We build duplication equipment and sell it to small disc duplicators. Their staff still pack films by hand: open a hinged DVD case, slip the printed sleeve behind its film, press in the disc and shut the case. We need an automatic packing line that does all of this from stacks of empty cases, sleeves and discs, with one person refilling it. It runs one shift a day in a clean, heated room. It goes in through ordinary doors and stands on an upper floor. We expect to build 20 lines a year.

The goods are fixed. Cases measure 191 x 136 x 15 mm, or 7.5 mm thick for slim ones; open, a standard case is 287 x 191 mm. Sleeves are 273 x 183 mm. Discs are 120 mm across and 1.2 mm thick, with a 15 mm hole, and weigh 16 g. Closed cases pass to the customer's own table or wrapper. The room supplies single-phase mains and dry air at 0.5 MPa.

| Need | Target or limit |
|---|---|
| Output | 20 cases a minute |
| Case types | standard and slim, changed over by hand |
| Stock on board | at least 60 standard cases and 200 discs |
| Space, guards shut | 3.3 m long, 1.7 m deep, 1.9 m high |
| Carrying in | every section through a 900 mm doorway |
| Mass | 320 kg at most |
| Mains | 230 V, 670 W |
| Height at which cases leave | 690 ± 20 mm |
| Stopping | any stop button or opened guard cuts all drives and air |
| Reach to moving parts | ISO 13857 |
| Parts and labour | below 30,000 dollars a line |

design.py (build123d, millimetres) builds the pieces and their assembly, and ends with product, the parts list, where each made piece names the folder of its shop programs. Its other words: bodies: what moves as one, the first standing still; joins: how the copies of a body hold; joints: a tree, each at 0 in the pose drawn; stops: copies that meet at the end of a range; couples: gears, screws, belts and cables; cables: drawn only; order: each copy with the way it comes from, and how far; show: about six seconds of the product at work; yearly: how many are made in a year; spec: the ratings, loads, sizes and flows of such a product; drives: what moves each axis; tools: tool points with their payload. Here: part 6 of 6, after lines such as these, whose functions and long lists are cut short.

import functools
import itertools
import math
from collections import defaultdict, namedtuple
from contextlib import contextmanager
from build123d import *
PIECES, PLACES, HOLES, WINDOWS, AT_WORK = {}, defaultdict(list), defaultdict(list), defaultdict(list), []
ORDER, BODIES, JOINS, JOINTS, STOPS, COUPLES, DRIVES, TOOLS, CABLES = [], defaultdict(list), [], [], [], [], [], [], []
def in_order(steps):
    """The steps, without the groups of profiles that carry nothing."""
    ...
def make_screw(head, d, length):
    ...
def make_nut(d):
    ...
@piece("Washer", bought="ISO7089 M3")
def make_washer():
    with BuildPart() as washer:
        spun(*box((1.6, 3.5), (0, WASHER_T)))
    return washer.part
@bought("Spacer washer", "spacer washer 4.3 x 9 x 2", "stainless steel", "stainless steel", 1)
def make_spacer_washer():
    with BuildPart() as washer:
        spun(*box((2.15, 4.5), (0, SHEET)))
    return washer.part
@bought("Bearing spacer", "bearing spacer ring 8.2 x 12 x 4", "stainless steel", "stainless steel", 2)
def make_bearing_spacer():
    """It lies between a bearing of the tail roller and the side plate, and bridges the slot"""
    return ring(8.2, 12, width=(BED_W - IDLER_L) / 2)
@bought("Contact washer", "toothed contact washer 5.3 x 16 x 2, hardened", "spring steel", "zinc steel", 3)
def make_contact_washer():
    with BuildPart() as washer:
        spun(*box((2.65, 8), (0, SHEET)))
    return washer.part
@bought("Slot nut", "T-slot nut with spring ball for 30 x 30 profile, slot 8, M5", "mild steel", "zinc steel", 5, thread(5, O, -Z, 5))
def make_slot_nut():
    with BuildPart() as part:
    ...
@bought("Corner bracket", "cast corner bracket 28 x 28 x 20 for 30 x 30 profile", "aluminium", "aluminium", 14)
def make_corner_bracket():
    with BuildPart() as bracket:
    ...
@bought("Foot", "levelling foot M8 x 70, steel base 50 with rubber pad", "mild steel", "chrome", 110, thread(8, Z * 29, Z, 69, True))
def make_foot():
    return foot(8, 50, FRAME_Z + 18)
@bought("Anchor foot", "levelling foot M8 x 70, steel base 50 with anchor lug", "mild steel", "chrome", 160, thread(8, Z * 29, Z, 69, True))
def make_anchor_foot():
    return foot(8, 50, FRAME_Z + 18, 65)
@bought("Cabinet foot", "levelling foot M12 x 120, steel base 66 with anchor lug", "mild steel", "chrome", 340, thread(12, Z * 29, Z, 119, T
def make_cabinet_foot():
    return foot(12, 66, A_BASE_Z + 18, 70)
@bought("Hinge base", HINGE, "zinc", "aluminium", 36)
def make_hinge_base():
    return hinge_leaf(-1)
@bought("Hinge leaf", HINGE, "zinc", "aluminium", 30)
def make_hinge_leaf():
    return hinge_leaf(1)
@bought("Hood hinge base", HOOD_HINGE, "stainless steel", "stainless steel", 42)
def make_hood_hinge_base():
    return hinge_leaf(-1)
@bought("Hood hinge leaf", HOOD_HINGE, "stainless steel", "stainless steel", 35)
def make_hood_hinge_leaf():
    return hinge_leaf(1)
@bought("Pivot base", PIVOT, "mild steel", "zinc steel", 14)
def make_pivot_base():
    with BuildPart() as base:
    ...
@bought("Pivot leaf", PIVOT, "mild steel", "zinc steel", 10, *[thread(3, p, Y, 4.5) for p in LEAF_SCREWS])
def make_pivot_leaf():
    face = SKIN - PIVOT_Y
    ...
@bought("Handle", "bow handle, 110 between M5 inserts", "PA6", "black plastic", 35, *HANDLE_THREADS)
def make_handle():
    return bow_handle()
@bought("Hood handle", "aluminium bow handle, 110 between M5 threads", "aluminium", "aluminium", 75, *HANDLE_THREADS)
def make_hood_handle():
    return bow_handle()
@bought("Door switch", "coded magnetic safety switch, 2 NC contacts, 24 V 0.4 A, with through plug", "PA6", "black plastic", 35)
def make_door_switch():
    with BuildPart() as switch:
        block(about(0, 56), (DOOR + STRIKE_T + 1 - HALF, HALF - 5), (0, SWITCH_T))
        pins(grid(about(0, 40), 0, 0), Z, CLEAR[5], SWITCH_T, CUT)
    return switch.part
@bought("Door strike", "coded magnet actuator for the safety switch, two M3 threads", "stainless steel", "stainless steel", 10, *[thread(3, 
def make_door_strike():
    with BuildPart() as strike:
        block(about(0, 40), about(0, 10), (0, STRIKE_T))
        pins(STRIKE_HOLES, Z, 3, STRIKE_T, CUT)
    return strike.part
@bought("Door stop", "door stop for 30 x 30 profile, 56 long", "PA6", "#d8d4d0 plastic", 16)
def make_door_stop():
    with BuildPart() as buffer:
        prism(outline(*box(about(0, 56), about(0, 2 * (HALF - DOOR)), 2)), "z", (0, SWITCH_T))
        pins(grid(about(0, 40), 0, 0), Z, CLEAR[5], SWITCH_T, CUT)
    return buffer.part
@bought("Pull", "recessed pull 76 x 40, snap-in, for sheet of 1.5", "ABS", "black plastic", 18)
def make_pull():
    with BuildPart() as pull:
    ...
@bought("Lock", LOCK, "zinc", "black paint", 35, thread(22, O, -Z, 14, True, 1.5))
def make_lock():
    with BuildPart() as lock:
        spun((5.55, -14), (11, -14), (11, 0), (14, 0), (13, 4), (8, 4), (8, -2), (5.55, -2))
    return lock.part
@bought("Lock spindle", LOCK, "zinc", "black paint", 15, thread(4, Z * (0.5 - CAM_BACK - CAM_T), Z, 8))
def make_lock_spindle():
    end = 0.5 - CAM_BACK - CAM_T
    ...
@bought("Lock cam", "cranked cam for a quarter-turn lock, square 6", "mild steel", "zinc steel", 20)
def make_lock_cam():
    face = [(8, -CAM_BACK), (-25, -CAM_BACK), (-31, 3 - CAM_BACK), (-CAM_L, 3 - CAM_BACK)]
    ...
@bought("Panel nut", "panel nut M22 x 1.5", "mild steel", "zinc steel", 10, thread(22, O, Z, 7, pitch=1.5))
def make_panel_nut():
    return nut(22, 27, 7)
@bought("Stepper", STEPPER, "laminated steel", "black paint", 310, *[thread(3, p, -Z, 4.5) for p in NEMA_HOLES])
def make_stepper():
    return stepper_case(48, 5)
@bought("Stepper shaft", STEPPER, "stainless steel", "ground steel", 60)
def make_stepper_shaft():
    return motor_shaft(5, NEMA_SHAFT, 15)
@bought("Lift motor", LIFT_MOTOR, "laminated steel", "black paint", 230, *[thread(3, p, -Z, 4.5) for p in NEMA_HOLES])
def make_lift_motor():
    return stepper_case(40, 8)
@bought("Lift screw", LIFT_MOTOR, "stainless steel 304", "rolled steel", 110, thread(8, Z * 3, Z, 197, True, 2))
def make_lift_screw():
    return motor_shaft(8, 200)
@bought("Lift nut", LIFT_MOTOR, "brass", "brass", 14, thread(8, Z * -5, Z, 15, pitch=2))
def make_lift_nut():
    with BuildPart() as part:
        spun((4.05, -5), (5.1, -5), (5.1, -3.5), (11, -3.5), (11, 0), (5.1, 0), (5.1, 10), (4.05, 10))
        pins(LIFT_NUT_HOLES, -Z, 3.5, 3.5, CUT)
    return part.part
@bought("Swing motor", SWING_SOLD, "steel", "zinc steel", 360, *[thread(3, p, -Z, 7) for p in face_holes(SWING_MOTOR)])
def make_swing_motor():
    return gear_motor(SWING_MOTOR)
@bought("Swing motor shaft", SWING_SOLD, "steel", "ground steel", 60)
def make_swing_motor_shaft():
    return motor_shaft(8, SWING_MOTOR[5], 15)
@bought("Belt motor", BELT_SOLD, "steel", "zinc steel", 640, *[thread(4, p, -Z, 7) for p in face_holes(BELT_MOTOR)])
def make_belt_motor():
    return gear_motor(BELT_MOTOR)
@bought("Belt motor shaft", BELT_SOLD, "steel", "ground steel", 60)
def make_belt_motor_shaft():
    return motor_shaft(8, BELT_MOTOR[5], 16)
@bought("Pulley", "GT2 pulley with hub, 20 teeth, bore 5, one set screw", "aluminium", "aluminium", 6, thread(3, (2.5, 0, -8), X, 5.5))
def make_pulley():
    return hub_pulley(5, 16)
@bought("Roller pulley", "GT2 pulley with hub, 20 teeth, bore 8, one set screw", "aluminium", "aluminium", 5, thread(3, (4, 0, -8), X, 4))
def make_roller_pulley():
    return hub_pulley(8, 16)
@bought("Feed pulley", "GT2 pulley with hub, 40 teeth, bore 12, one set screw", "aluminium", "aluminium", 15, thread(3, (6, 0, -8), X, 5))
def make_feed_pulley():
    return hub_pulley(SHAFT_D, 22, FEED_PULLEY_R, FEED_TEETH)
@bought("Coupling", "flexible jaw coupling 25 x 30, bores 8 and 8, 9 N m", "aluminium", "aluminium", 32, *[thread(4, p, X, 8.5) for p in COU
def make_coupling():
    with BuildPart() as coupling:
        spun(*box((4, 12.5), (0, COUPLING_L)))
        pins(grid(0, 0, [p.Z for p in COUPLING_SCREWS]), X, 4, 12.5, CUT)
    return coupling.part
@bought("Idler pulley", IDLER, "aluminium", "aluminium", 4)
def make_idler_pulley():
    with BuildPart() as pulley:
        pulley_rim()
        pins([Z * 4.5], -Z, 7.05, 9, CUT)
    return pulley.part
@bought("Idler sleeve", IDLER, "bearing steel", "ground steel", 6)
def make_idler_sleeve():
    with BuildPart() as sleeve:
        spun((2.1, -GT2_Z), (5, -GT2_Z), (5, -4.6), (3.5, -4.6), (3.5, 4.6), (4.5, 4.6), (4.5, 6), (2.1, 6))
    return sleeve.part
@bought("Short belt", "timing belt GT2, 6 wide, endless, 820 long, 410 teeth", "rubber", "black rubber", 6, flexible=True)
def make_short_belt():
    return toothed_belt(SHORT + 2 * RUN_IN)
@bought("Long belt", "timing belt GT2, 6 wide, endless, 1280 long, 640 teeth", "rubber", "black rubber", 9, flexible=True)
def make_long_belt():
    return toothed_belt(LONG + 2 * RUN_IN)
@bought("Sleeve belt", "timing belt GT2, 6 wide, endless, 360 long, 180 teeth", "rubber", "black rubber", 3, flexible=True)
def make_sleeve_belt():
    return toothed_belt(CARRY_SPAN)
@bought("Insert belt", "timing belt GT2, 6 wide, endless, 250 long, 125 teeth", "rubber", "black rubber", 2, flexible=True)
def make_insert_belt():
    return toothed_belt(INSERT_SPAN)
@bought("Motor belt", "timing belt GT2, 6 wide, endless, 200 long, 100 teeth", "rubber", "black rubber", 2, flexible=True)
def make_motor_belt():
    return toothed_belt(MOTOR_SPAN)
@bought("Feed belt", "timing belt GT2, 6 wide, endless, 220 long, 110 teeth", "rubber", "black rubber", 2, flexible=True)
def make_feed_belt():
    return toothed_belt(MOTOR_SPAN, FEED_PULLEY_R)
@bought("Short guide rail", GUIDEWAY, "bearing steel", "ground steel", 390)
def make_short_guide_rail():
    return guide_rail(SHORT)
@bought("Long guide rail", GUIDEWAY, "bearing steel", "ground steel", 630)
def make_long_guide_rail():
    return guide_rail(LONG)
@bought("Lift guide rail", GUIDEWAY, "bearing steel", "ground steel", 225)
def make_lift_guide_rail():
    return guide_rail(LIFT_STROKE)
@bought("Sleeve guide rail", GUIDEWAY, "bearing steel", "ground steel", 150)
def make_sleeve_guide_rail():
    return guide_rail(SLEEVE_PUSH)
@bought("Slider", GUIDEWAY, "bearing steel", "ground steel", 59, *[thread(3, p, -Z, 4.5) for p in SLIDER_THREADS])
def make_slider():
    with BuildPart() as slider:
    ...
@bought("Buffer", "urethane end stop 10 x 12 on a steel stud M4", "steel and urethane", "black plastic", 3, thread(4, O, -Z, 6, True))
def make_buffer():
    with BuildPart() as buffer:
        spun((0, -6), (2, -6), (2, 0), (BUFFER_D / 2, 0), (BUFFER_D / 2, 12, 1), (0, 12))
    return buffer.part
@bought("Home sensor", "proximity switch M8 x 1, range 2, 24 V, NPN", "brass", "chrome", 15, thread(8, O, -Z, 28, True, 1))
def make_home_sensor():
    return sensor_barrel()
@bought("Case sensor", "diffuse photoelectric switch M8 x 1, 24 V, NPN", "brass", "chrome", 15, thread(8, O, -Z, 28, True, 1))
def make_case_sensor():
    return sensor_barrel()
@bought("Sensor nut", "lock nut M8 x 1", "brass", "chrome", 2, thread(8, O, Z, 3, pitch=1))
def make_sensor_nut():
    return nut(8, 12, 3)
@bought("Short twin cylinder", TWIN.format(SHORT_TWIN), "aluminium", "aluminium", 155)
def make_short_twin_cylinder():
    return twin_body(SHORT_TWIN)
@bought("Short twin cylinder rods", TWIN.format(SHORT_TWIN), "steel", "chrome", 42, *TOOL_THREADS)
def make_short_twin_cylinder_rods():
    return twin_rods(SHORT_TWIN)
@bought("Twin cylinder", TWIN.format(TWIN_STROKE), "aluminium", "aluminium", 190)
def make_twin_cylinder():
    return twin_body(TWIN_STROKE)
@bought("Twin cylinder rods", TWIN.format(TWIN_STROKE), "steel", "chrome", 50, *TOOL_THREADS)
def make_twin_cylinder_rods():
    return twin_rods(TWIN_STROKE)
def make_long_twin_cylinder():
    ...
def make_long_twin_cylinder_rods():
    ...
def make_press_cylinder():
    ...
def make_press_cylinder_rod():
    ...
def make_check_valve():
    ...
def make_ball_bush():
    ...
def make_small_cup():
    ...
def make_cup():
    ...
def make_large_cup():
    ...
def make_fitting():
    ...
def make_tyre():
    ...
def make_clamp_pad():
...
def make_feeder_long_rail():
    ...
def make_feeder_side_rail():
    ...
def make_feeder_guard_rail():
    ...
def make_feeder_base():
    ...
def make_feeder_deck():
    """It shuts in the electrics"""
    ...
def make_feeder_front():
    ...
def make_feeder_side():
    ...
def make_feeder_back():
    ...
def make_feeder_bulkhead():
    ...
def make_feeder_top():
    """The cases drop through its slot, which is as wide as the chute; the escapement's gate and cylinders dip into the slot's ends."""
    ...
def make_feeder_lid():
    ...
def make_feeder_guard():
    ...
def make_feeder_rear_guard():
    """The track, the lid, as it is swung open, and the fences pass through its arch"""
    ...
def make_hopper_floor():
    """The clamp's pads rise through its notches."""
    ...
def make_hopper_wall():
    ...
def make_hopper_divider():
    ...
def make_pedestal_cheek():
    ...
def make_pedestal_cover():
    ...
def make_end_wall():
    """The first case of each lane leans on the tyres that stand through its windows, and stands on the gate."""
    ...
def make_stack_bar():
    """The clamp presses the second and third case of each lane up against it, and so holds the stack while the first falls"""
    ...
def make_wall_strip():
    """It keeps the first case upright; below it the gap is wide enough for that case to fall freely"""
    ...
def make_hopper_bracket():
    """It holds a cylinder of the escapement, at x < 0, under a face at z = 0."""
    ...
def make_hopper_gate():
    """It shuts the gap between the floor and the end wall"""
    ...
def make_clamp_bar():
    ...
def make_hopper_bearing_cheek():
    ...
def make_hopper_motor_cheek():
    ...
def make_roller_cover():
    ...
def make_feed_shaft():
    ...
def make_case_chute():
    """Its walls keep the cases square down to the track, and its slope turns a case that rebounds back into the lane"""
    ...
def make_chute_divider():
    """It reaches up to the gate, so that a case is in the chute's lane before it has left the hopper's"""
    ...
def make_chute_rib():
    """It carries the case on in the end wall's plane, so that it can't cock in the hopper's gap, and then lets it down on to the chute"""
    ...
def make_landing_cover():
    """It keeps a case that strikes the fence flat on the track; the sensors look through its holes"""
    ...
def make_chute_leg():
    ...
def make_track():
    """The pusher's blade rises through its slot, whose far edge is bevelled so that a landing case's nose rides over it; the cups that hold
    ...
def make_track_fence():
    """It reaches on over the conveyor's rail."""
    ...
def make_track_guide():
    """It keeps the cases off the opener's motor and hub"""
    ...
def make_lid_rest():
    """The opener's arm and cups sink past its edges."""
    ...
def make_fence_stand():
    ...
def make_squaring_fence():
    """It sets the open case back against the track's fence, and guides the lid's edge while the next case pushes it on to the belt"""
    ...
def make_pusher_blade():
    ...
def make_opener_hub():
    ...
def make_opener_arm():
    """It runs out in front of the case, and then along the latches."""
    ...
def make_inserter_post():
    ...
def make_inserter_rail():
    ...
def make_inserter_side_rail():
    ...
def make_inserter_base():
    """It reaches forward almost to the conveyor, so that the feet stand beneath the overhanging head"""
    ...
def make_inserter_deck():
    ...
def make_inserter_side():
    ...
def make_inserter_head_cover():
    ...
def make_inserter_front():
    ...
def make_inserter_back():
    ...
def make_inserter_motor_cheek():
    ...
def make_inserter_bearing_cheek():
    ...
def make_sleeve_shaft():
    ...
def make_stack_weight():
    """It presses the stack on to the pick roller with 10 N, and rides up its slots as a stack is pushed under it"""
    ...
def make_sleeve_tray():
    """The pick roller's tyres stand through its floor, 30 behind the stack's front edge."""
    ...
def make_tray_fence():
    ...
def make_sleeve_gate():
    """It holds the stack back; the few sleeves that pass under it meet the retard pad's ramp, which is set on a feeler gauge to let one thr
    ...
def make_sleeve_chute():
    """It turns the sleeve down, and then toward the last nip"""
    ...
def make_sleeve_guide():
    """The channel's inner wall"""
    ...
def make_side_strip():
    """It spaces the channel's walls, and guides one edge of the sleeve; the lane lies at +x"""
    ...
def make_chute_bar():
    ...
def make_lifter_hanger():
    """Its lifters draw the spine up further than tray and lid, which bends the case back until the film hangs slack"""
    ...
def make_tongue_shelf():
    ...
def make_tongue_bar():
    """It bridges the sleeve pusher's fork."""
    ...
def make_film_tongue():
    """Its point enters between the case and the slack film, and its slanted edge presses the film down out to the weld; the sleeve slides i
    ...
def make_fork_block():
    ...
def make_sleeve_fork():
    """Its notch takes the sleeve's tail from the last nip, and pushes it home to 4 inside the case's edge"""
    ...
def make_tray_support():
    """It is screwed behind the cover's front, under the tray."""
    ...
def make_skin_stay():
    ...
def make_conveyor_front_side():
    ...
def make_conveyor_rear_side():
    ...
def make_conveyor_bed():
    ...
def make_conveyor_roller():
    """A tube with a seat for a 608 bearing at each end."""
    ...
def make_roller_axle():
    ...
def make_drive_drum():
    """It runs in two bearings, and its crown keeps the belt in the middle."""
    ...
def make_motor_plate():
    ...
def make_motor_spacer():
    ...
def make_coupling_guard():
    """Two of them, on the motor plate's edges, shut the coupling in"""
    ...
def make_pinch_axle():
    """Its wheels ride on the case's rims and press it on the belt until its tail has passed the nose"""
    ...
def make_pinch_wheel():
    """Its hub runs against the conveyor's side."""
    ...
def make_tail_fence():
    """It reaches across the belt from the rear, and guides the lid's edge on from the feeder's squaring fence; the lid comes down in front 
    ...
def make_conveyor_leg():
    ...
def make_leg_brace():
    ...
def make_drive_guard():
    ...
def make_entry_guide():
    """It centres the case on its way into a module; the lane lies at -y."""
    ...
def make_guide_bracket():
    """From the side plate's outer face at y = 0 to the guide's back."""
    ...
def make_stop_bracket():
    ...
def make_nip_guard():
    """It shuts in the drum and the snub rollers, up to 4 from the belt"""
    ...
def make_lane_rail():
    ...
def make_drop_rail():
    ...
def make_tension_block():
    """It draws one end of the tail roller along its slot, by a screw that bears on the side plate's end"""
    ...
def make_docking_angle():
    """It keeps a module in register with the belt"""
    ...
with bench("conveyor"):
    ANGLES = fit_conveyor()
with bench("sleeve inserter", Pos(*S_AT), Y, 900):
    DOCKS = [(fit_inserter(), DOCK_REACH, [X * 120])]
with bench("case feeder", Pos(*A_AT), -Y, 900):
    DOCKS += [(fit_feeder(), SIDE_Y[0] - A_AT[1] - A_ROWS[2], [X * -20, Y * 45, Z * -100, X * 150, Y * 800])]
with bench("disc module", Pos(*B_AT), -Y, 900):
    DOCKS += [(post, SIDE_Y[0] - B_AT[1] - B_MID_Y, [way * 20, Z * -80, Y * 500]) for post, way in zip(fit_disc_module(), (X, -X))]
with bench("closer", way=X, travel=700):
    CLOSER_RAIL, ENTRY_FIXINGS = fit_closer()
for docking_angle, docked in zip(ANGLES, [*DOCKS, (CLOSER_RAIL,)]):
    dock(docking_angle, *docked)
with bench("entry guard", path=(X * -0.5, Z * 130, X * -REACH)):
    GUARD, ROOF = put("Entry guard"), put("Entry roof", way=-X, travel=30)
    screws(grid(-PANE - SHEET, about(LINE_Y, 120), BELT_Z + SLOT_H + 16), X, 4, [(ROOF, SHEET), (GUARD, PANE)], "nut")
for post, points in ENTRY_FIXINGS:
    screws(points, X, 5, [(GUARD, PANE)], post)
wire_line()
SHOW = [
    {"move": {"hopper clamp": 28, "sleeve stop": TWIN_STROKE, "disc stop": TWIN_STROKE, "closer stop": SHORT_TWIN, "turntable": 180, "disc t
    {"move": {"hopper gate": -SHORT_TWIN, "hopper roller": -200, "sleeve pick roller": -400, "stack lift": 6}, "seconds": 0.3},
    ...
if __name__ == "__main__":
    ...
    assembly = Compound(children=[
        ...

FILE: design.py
        *[place * make_long_twin_cylinder() for place in PLACES["Long twin cylinder"]],  # Long twin cylinder
        *[place * make_long_twin_cylinder_rods() for place in PLACES["Long twin cylinder rods"]],  # Long twin cylinder rods
        *[place * make_press_cylinder() for place in PLACES["Press cylinder"]],  # Press cylinder
        *[place * make_press_cylinder_rod() for place in PLACES["Press cylinder rod"]],  # Press cylinder rod
        *[place * make_check_valve() for place in PLACES["Check valve"]],  # Check valve
        *[place * make_ball_bush() for place in PLACES["Ball bush"]],  # Ball bush
        *[place * make_small_cup() for place in PLACES["Small cup"]],  # Small cup
        *[place * make_cup() for place in PLACES["Cup"]],  # Cup
        *[place * make_large_cup() for place in PLACES["Large cup"]],  # Large cup
        *[place * make_fitting() for place in PLACES["Fitting"]],  # Fitting
        *[place * make_tyre() for place in PLACES["Tyre"]],  # Tyre
        *[place * make_clamp_pad() for place in PLACES["Clamp pad"]],  # Clamp pad
        *[place * make_retard_pad() for place in PLACES["Retard pad"]],  # Retard pad
        *[place * make_bearing_inner_ring() for place in PLACES["Bearing inner ring"]],  # Bearing inner ring
        *[place * make_bearing_outer_ring() for place in PLACES["Bearing outer ring"]],  # Bearing outer ring
        *[place * make_flanged_bearing_inner_ring() for place in PLACES["Flanged bearing inner ring"]],  # Flanged bearing inner ring
        *[place * make_flanged_bearing_outer_ring() for place in PLACES["Flanged bearing outer ring"]],  # Flanged bearing outer ring
        *[place * make_spindle_bearing_inner_ring() for place in PLACES["Spindle bearing inner ring"]],  # Spindle bearing inner ring
        *[place * make_spindle_bearing_outer_ring() for place in PLACES["Spindle bearing outer ring"]],  # Spindle bearing outer ring
        *[place * make_stop_button() for place in PLACES["Stop button"]],  # Stop button
        *[place * make_stop_contacts() for place in PLACES["Stop contacts"]],  # Stop contacts
        *[place * make_stop_legend() for place in PLACES["Stop legend"]],  # Stop legend
        *[place * make_key() for place in PLACES["Key"]],  # Key
        *[place * make_key_nut() for place in PLACES["Key nut"]],  # Key nut
        *[place * make_display() for place in PLACES["Display"]],  # Display
        *[place * make_power_switch() for place in PLACES["Power switch"]],  # Power switch
        *[place * make_inlet() for place in PLACES["Inlet"]],  # Inlet
        *[place * make_power_supply() for place in PLACES["Power supply"]],  # Power supply
        *[place * make_safety_relay() for place in PLACES["Safety relay"]],  # Safety relay
        *[place * make_valve_island() for place in PLACES["Valve island"]],  # Valve island
        *[place * make_small_valve_island() for place in PLACES["Small valve island"]],  # Small valve island
        *[place * make_ejectors() for place in PLACES["Ejectors"]],  # Ejectors
        *[place * make_ejector() for place in PLACES["Ejector"]],  # Ejector
        *[place * make_regulator() for place in PLACES["Regulator"]],  # Regulator
        *[place * make_board_spacer() for place in PLACES["Board spacer"]],  # Board spacer
        *[place * make_grommet() for place in PLACES["Grommet"]],  # Grommet
        *[place * make_small_grommet() for place in PLACES["Small grommet"]],  # Small grommet
        *[place * make_wall_grommet() for place in PLACES["Wall grommet"]],  # Wall grommet
        *[place * make_small_wall_grommet() for place in PLACES["Small wall grommet"]],  # Small wall grommet
        *[place * make_blind_grommet() for place in PLACES["Blind grommet"]],  # Blind grommet
        *[place * make_vent_grille() for place in PLACES["Vent grille"]],  # Vent grille
        *[place * make_chain_clip() for place in PLACES["Chain clip"]],  # Chain clip
        *[place * make_clip_spacer() for place in PLACES["Clip spacer"]],  # Clip spacer
        *[place * make_knob() for place in PLACES["Knob"]],  # Knob
        *[place * make_earth_lug() for place in PLACES["Earth lug"]],  # Earth lug
        *[place * make_speed_controller() for place in PLACES["Speed controller"]],  # Speed controller
        *[place * make_conveyor_belt() for place in PLACES["Conveyor belt"]],  # Conveyor belt
        *[place * make_short_beam() for place in PLACES["Short beam"]],  # Short beam
        *[place * make_long_beam() for place in PLACES["Long beam"]],  # Long beam
        *[place * make_sleeve_beam() for place in PLACES["Sleeve beam"]],  # Sleeve beam
        *[place * make_carriage() for place in PLACES["Carriage"]],  # Carriage
        *[place * make_belt_jaw() for place in PLACES["Belt jaw"]],  # Belt jaw
        *[place * make_pick_plate() for place in PLACES["Pick plate"]],  # Pick plate
        *[place * make_cup_bar() for place in PLACES["Cup bar"]],  # Cup bar
        *[place * make_stop_finger() for place in PLACES["Stop finger"]],  # Stop finger
        *[place * make_pillar() for place in PLACES["Pillar"]],  # Pillar
        *[place * make_cup_holder() for place in PLACES["Cup holder"]],  # Cup holder
        *[place * make_swing_bracket() for place in PLACES["Swing bracket"]],  # Swing bracket
        *[place * make_swing_spindle() for place in PLACES["Swing spindle"]],  # Swing spindle
        *[place * make_controller_board() for place in PLACES["Controller board"]],  # Controller board
        *[place * make_closer_post() for place in PLACES["Closer post"]],  # Closer post
        *[place * make_closer_rail() for place in PLACES["Closer rail"]],  # Closer rail
        *[place * make_closer_deck() for place in PLACES["Closer deck"]],  # Closer deck

        *[place * make_closer_tub() for place in PLACES["Closer tub"]],  # Closer tub
        *[place * make_closer_back() for place in PLACES["Closer back"]],  # Closer back
        *[place * make_cabinet_door() for place in PLACES["Cabinet door"]],  # Cabinet door
        *[place * make_closer_roof() for place in PLACES["Closer roof"]],  # Closer roof
        *[place * make_closer_side_guard() for place in PLACES["Closer side guard"]],  # Closer side guard
        *[place * make_entry_guard() for place in PLACES["Entry guard"]],  # Entry guard
        *[place * make_entry_roof() for place in PLACES["Entry roof"]],  # Entry roof
        *[place * make_entry_sill() for place in PLACES["Entry sill"]],  # Entry sill
        *[place * make_exit_guard() for place in PLACES["Exit guard"]],  # Exit guard
        *[place * make_tunnel_plate() for place in PLACES["Tunnel plate"]],  # Tunnel plate
        *[place * make_tunnel_wall() for place in PLACES["Tunnel wall"]],  # Tunnel wall
        *[place * make_closer_rear_guard() for place in PLACES["Closer rear guard"]],  # Closer rear guard
        *[place * make_closer_door() for place in PLACES["Closer door"]],  # Closer door
        *[place * make_closer_door_strip() for place in PLACES["Closer door strip"]],  # Closer door strip
        *[place * make_exit_ledge() for place in PLACES["Exit ledge"]],  # Exit ledge
        *[place * make_nest() for place in PLACES["Nest"]],  # Nest
        *[place * make_nest_guide() for place in PLACES["Nest guide"]],  # Nest guide
        *[place * make_nest_finger() for place in PLACES["Nest finger"]],  # Nest finger
        *[place * make_flap() for place in PLACES["Flap"]],  # Flap
        *[place * make_flap_hub() for place in PLACES["Flap hub"]],  # Flap hub
        *[place * make_discharge_blade() for place in PLACES["Discharge blade"]],  # Discharge blade
        *[place * make_press_bridge() for place in PLACES["Press bridge"]],  # Press bridge
        *[place * make_press_hanger() for place in PLACES["Press hanger"]],  # Press hanger
        *[place * make_press_head() for place in PLACES["Press head"]],  # Press head
        *[place * make_press_plate() for place in PLACES["Press plate"]],  # Press plate
        *[place * make_press_pad() for place in PLACES["Press pad"]],  # Press pad
        *[place * make_flap_pad() for place in PLACES["Flap pad"]],  # Flap pad
        *[place * make_guide_rod() for place in PLACES["Guide rod"]],  # Guide rod
        *[place * make_disc_front_post() for place in PLACES["Disc front post"]],  # Disc front post
        *[place * make_disc_rear_post() for place in PLACES["Disc rear post"]],  # Disc rear post
        *[place * make_stub_post() for place in PLACES["Stub post"]],  # Stub post
        *[place * make_disc_long_rail() for place in PLACES["Disc long rail"]],  # Disc long rail
        *[place * make_disc_front_rail() for place in PLACES["Disc front rail"]],  # Disc front rail
        *[place * make_disc_base_rail() for place in PLACES["Disc base rail"]],  # Disc base rail
        *[place * make_disc_side_rail() for place in PLACES["Disc side rail"]],  # Disc side rail
        *[place * make_hood_rail() for place in PLACES["Hood rail"]],  # Hood rail
        *[place * make_hood_post() for place in PLACES["Hood post"]],  # Hood post
        *[place * make_column() for place in PLACES["Column"]],  # Column
        *[place * make_disc_deck() for place in PLACES["Disc deck"]],  # Disc deck
        *[place * make_disc_tub() for place in PLACES["Disc tub"]],  # Disc tub
        *[place * make_apron() for place in PLACES["Apron"]],  # Apron
        *[place * make_apron_bar() for place in PLACES["Apron bar"]],  # Apron bar
        *[place * make_gusset() for place in PLACES["Gusset"]],  # Gusset
        *[place * make_disc_back() for place in PLACES["Disc back"]],  # Disc back
        *[place * make_disc_left_guard() for place in PLACES["Disc left guard"]],  # Disc left guard
        *[place * make_disc_right_guard() for place in PLACES["Disc right guard"]],  # Disc right guard
        *[place * make_motor_cover() for place in PLACES["Motor cover"]],  # Motor cover
        *[place * make_disc_roof_pane() for place in PLACES["Disc roof pane"]],  # Disc roof pane
        *[place * make_control_plate() for place in PLACES["Control plate"]],  # Control plate
        *[place * make_control_box() for place in PLACES["Control box"]],  # Control box
        *[place * make_disc_door() for place in PLACES["Disc door"]],  # Disc door
        *[place * make_disc_door_strip() for place in PLACES["Disc door strip"]],  # Disc door strip
        *[place * make_shelf_guard() for place in PLACES["Shelf guard"]],  # Shelf guard
        *[place * make_hood_roof_pane() for place in PLACES["Hood roof pane"]],  # Hood roof pane
        *[place * make_hood_side_pane() for place in PLACES["Hood side pane"]],  # Hood side pane
        *[place * make_hood_rear_pane() for place in PLACES["Hood rear pane"]],  # Hood rear pane
        *[place * make_hood_skirt() for place in PLACES["Hood skirt"]],  # Hood skirt
        *[place * make_turntable() for place in PLACES["Turntable"]],  # Turntable
        *[place * make_stack_rod() for place in PLACES["Stack rod"]],  # Stack rod
        *[place * make_turntable_hub() for place in PLACES["Turntable hub"]],  # Turntable hub
        *[place * make_index_pin() for place in PLACES["Index pin"]],  # Index pin
        *[place * make_slide_ring() for place in PLACES["Slide ring"]],  # Slide ring
        *[place * make_lift_wall() for place in PLACES["Lift wall"]],  # Lift wall
        *[place * make_lift_foot() for place in PLACES["Lift foot"]],  # Lift foot
        *[place * make_lift_block() for place in PLACES["Lift block"]],  # Lift block
        *[place * make_lift_rod() for place in PLACES["Lift rod"]],  # Lift rod
        *[place * make_round_pad() for place in PLACES["Round pad"]],  # Round pad
        *[place * make_centring_stem() for place in PLACES["Centring stem"]],  # Centring stem
        *[place * make_centring_cone() for place in PLACES["Centring cone"]],  # Centring cone
        *[place * make_transfer_arm() for place in PLACES["Transfer arm"]],  # Transfer arm
        *[place * make_placer_arm() for place in PLACES["Placer arm"]],  # Placer arm
        *[place * make_feeder_post() for place in PLACES["Feeder post"]],  # Feeder post
        *[place * make_feeder_rear_post() for place in PLACES["Feeder rear post"]],  # Feeder rear post
        *[place * make_feeder_long_rail() for place in PLACES["Feeder long rail"]],  # Feeder long rail
        *[place * make_feeder_side_rail() for place in PLACES["Feeder side rail"]],  # Feeder side rail
        *[place * make_feeder_guard_rail() for place in PLACES["Feeder guard rail"]],  # Feeder guard rail
        *[place * make_feeder_base() for place in PLACES["Feeder base"]],  # Feeder base
        *[place * make_feeder_deck() for place in PLACES["Feeder deck"]],  # Feeder deck
        *[place * make_feeder_front() for place in PLACES["Feeder front"]],  # Feeder front
        *[place * make_feeder_side() for place in PLACES["Feeder side"]],  # Feeder side
        *[place * make_feeder_back() for place in PLACES["Feeder back"]],  # Feeder back
        *[place * make_feeder_bulkhead() for place in PLACES["Feeder bulkhead"]],  # Feeder bulkhead
        *[place * make_feeder_top() for place in PLACES["Feeder top"]],  # Feeder top
        *[place * make_feeder_lid() for place in PLACES["Feeder lid"]],  # Feeder lid
        *[place * make_feeder_guard() for place in PLACES["Feeder guard"]],  # Feeder guard
        *[place * make_feeder_rear_guard() for place in PLACES["Feeder rear guard"]],  # Feeder rear guard
        *[place * make_hopper_floor() for place in PLACES["Hopper floor"]],  # Hopper floor
        *[place * make_hopper_wall() for place in PLACES["Hopper wall"]],  # Hopper wall
        *[place * make_hopper_divider() for place in PLACES["Hopper divider"]],  # Hopper divider
        *[place * make_pedestal_cheek() for place in PLACES["Pedestal cheek"]],  # Pedestal cheek
        *[place * make_pedestal_cover() for place in PLACES["Pedestal cover"]],  # Pedestal cover
        *[place * make_end_wall() for place in PLACES["End wall"]],  # End wall
        *[place * make_stack_bar() for place in PLACES["Stack bar"]],  # Stack bar
        *[place * make_wall_strip() for place in PLACES["Wall strip"]],  # Wall strip
        *[place * make_hopper_bracket() for place in PLACES["Hopper bracket"]],  # Hopper bracket
        *[place * make_hopper_gate() for place in PLACES["Hopper gate"]],  # Hopper gate
        *[place * make_clamp_bar() for place in PLACES["Clamp bar"]],  # Clamp bar
        *[place * make_hopper_bearing_cheek() for place in PLACES["Hopper bearing cheek"]],  # Hopper bearing cheek
        *[place * make_hopper_motor_cheek() for place in PLACES["Hopper motor cheek"]],  # Hopper motor cheek
        *[place * make_roller_cover() for place in PLACES["Roller cover"]],  # Roller cover
        *[place * make_feed_shaft() for place in PLACES["Feed shaft"]],  # Feed shaft
        *[place * make_case_chute() for place in PLACES["Case chute"]],  # Case chute
        *[place * make_chute_divider() for place in PLACES["Chute divider"]],  # Chute divider
        *[place * make_chute_rib() for place in PLACES["Chute rib"]],  # Chute rib
        *[place * make_landing_cover() for place in PLACES["Landing cover"]],  # Landing cover
        *[place * make_chute_leg() for place in PLACES["Chute leg"]],  # Chute leg
        *[place * make_track() for place in PLACES["Track"]],  # Track
        *[place * make_track_fence() for place in PLACES["Track fence"]],  # Track fence
        *[place * make_track_guide() for place in PLACES["Track guide"]],  # Track guide
        *[place * make_lid_rest() for place in PLACES["Lid rest"]],  # Lid rest
        *[place * make_fence_stand() for place in PLACES["Fence stand"]],  # Fence stand
        *[place * make_squaring_fence() for place in PLACES["Squaring fence"]],  # Squaring fence
        *[place * make_pusher_blade() for place in PLACES["Pusher blade"]],  # Pusher blade
        *[place * make_opener_hub() for place in PLACES["Opener hub"]],  # Opener hub
        *[place * make_opener_arm() for place in PLACES["Opener arm"]],  # Opener arm
        *[place * make_inserter_post() for place in PLACES["Inserter post"]],  # Inserter post
        *[place * make_inserter_rail() for place in PLACES["Inserter rail"]],  # Inserter rail
        *[place * make_inserter_side_rail() for place in PLACES["Inserter side rail"]],  # Inserter side rail
        *[place * make_inserter_base() for place in PLACES["Inserter base"]],  # Inserter base
        *[place * make_inserter_deck() for place in PLACES["Inserter deck"]],  # Inserter deck
        *[place * make_inserter_side() for place in PLACES["Inserter side"]],  # Inserter side
        *[place * make_inserter_head_cover() for place in PLACES["Inserter head cover"]],  # Inserter head cover
        *[place * make_inserter_front() for place in PLACES["Inserter front"]],  # Inserter front
        *[place * make_inserter_back() for place in PLACES["Inserter back"]],  # Inserter back
        *[place * make_inserter_motor_cheek() for place in PLACES["Inserter motor cheek"]],  # Inserter motor cheek
        *[place * make_inserter_bearing_cheek() for place in PLACES["Inserter bearing cheek"]],  # Inserter bearing cheek
        *[place * make_sleeve_shaft() for place in PLACES["Sleeve shaft"]],  # Sleeve shaft
        *[place * make_stack_weight() for place in PLACES["Stack weight"]],  # Stack weight
        *[place * make_sleeve_tray() for place in PLACES["Sleeve tray"]],  # Sleeve tray
        *[place * make_tray_fence() for place in PLACES["Tray fence"]],  # Tray fence
        *[place * make_sleeve_gate() for place in PLACES["Sleeve gate"]],  # Sleeve gate
        *[place * make_sleeve_chute() for place in PLACES["Sleeve chute"]],  # Sleeve chute
        *[place * make_sleeve_guide() for place in PLACES["Sleeve guide"]],  # Sleeve guide
        *[place * make_side_strip() for place in PLACES["Side strip"]],  # Side strip
        *[place * make_chute_bar() for place in PLACES["Chute bar"]],  # Chute bar
        *[place * make_lifter_hanger() for place in PLACES["Lifter hanger"]],  # Lifter hanger
        *[place * make_tongue_shelf() for place in PLACES["Tongue shelf"]],  # Tongue shelf
        *[place * make_tongue_bar() for place in PLACES["Tongue bar"]],  # Tongue bar
        *[place * make_film_tongue() for place in PLACES["Film tongue"]],  # Film tongue
        *[place * make_fork_block() for place in PLACES["Fork block"]],  # Fork block
        *[place * make_sleeve_fork() for place in PLACES["Sleeve fork"]],  # Sleeve fork
        *[place * make_tray_support() for place in PLACES["Tray support"]],  # Tray support
        *[place * make_skin_stay() for place in PLACES["Skin stay"]],  # Skin stay
        *[place * make_conveyor_front_side() for place in PLACES["Conveyor front side"]],  # Conveyor front side
        *[place * make_conveyor_rear_side() for place in PLACES["Conveyor rear side"]],  # Conveyor rear side
        *[place * make_conveyor_bed() for place in PLACES["Conveyor bed"]],  # Conveyor bed
        *[place * make_conveyor_roller() for place in PLACES["Conveyor roller"]],  # Conveyor roller
        *[place * make_roller_axle() for place in PLACES["Roller axle"]],  # Roller axle
        *[place * make_drive_drum() for place in PLACES["Drive drum"]],  # Drive drum
        *[place * make_motor_plate() for place in PLACES["Motor plate"]],  # Motor plate
        *[place * make_motor_spacer() for place in PLACES["Motor spacer"]],  # Motor spacer
        *[place * make_coupling_guard() for place in PLACES["Coupling guard"]],  # Coupling guard
        *[place * make_pinch_axle() for place in PLACES["Pinch axle"]],  # Pinch axle
        *[place * make_pinch_wheel() for place in PLACES["Pinch wheel"]],  # Pinch wheel
        *[place * make_tail_fence() for place in PLACES["Tail fence"]],  # Tail fence
        *[place * make_conveyor_leg() for place in PLACES["Conveyor leg"]],  # Conveyor leg
        *[place * make_leg_brace() for place in PLACES["Leg brace"]],  # Leg brace
        *[place * make_drive_guard() for place in PLACES["Drive guard"]],  # Drive guard
        *[place * make_entry_guide() for place in PLACES["Entry guide"]],  # Entry guide
        *[place * make_guide_bracket() for place in PLACES["Guide bracket"]],  # Guide bracket
        *[place * make_stop_bracket() for place in PLACES["Stop bracket"]],  # Stop bracket
        *[place * make_nip_guard() for place in PLACES["Nip guard"]],  # Nip guard
        *[place * make_lane_rail() for place in PLACES["Lane rail"]],  # Lane rail
        *[place * make_drop_rail() for place in PLACES["Drop rail"]],  # Drop rail
        *[place * make_tension_block() for place in PLACES["Tension block"]],  # Tension block
        *[place * make_docking_angle() for place in PLACES["Docking angle"]],  # Docking angle
        *[place * make_screw("Button", 3, 5) for place in PLACES["Button screw M3x5"]],  # Button screw M3x5
        *[place * make_screw("Button", 3, 6) for place in PLACES["Button screw M3x6"]],  # Button screw M3x6
        *[place * make_screw("Button", 3, 8) for place in PLACES["Button screw M3x8"]],  # Button screw M3x8
        *[place * make_screw("Button", 3, 10) for place in PLACES["Button screw M3x10"]],  # Button screw M3x10
        *[place * make_screw("Button", 3, 12) for place in PLACES["Button screw M3x12"]],  # Button screw M3x12
        *[place * make_screw("Button", 3, 14) for place in PLACES["Button screw M3x14"]],  # Button screw M3x14
        *[place * make_screw("Button", 3, 16) for place in PLACES["Button screw M3x16"]],  # Button screw M3x16

        *[place * make_screw("Button", 3, 30) for place in PLACES["Button screw M3x30"]],  # Button screw M3x30
        *[place * make_screw("Button", 4, 8) for place in PLACES["Button screw M4x8"]],  # Button screw M4x8
        *[place * make_screw("Button", 4, 10) for place in PLACES["Button screw M4x10"]],  # Button screw M4x10
        *[place * make_screw("Button", 4, 12) for place in PLACES["Button screw M4x12"]],  # Button screw M4x12
        *[place * make_screw("Button", 4, 16) for place in PLACES["Button screw M4x16"]],  # Button screw M4x16
        *[place * make_screw("Button", 4, 20) for place in PLACES["Button screw M4x20"]],  # Button screw M4x20
        *[place * make_screw("Button", 4, 45) for place in PLACES["Button screw M4x45"]],  # Button screw M4x45
        *[place * make_screw("Button", 5, 8) for place in PLACES["Button screw M5x8"]],  # Button screw M5x8
        *[place * make_screw("Button", 5, 10) for place in PLACES["Button screw M5x10"]],  # Button screw M5x10
        *[place * make_screw("Button", 5, 12) for place in PLACES["Button screw M5x12"]],  # Button screw M5x12
        *[place * make_screw("Button", 5, 16) for place in PLACES["Button screw M5x16"]],  # Button screw M5x16
        *[place * make_screw("Button", 5, 20) for place in PLACES["Button screw M5x20"]],  # Button screw M5x20
        *[place * make_screw("Button", 5, 25) for place in PLACES["Button screw M5x25"]],  # Button screw M5x25
        *[place * make_screw("Button", 5, 35) for place in PLACES["Button screw M5x35"]],  # Button screw M5x35
        *[place * make_screw("Button", 5, 40) for place in PLACES["Button screw M5x40"]],  # Button screw M5x40
        *[place * make_screw("Button", 8, 20) for place in PLACES["Button screw M8x20"]],  # Button screw M8x20
        *[place * make_screw("Button", 8, 45) for place in PLACES["Button screw M8x45"]],  # Button screw M8x45
        *[place * make_screw("Cap", 3, 12) for place in PLACES["Cap screw M3x12"]],  # Cap screw M3x12
        *[place * make_screw("Cap", 3, 14) for place in PLACES["Cap screw M3x14"]],  # Cap screw M3x14
        *[place * make_screw("Cap", 3, 16) for place in PLACES["Cap screw M3x16"]],  # Cap screw M3x16
        *[place * make_screw("Cap", 3, 20) for place in PLACES["Cap screw M3x20"]],  # Cap screw M3x20
        *[place * make_screw("Cap", 3, 40) for place in PLACES["Cap screw M3x40"]],  # Cap screw M3x40
        *[place * make_screw("Cap", 4, 8) for place in PLACES["Cap screw M4x8"]],  # Cap screw M4x8
        *[place * make_screw("Cap", 4, 12) for place in PLACES["Cap screw M4x12"]],  # Cap screw M4x12
        *[place * make_screw("Cap", 4, 16) for place in PLACES["Cap screw M4x16"]],  # Cap screw M4x16
        *[place * make_screw("Cap", 4, 25) for place in PLACES["Cap screw M4x25"]],  # Cap screw M4x25
        *[place * make_screw("Cap", 4, 30) for place in PLACES["Cap screw M4x30"]],  # Cap screw M4x30
        *[place * make_screw("Cap", 5, 50) for place in PLACES["Cap screw M5x50"]],  # Cap screw M5x50
        *[place * make_screw("Set", 3, 4) for place in PLACES["Set screw M3x4"]],  # Set screw M3x4
        *[place * make_screw("Set", 3, 5) for place in PLACES["Set screw M3x5"]],  # Set screw M3x5
        *[place * make_screw("Set", 4, 4) for place in PLACES["Set screw M4x4"]],  # Set screw M4x4
        *[place * make_screw("Set", 4, 6) for place in PLACES["Set screw M4x6"]],  # Set screw M4x6
        *[place * make_screw("Set", 4, 8) for place in PLACES["Set screw M4x8"]],  # Set screw M4x8
        *[place * make_screw("Set", 4, 10) for place in PLACES["Set screw M4x10"]],  # Set screw M4x10
        *[place * make_screw("Set", 5, 5) for place in PLACES["Set screw M5x5"]],  # Set screw M5x5
        *[place * make_screw("Set", 5, 20) for place in PLACES["Set screw M5x20"]],  # Set screw M5x20
        *[place * make_screw("Sunk", 5, 16) for place in PLACES["Sunk screw M5x16"]],  # Sunk screw M5x16
        *[place * make_screw("Sunk", 5, 20) for place in PLACES["Sunk screw M5x20"]],  # Sunk screw M5x20
        *[place * make_nut(3) for place in PLACES["Nut M3"]],  # Nut M3
        *[place * make_nut(4) for place in PLACES["Nut M4"]],  # Nut M4
        *[place * make_nut(5) for place in PLACES["Nut M5"]],  # Nut M5
        *[place * make_nut(8) for place in PLACES["Nut M8"]],  # Nut M8
        *[place * make_nut(12) for place in PLACES["Nut M12"]],  # Nut M12
    ])

product = {
    "name": "DVD packing line",
    "yearly": 20,
    "pieces": {name: entry for name, entry in PIECES.items() if PLACES[name]},
    "bodies": {"frame": BODIES["frame"], **BODIES},
    "joins": JOINS,
    "joints": JOINTS,
    "stops": STOPS,
    "couples": COUPLES,
    "drives": DRIVES,
    "tools": TOOLS,
    "cables": CABLES,
    "order": in_order(ORDER),
    "show": SHOW,
    "spec": {"grams": 280000, "volts": 230, "watts": 670},
}
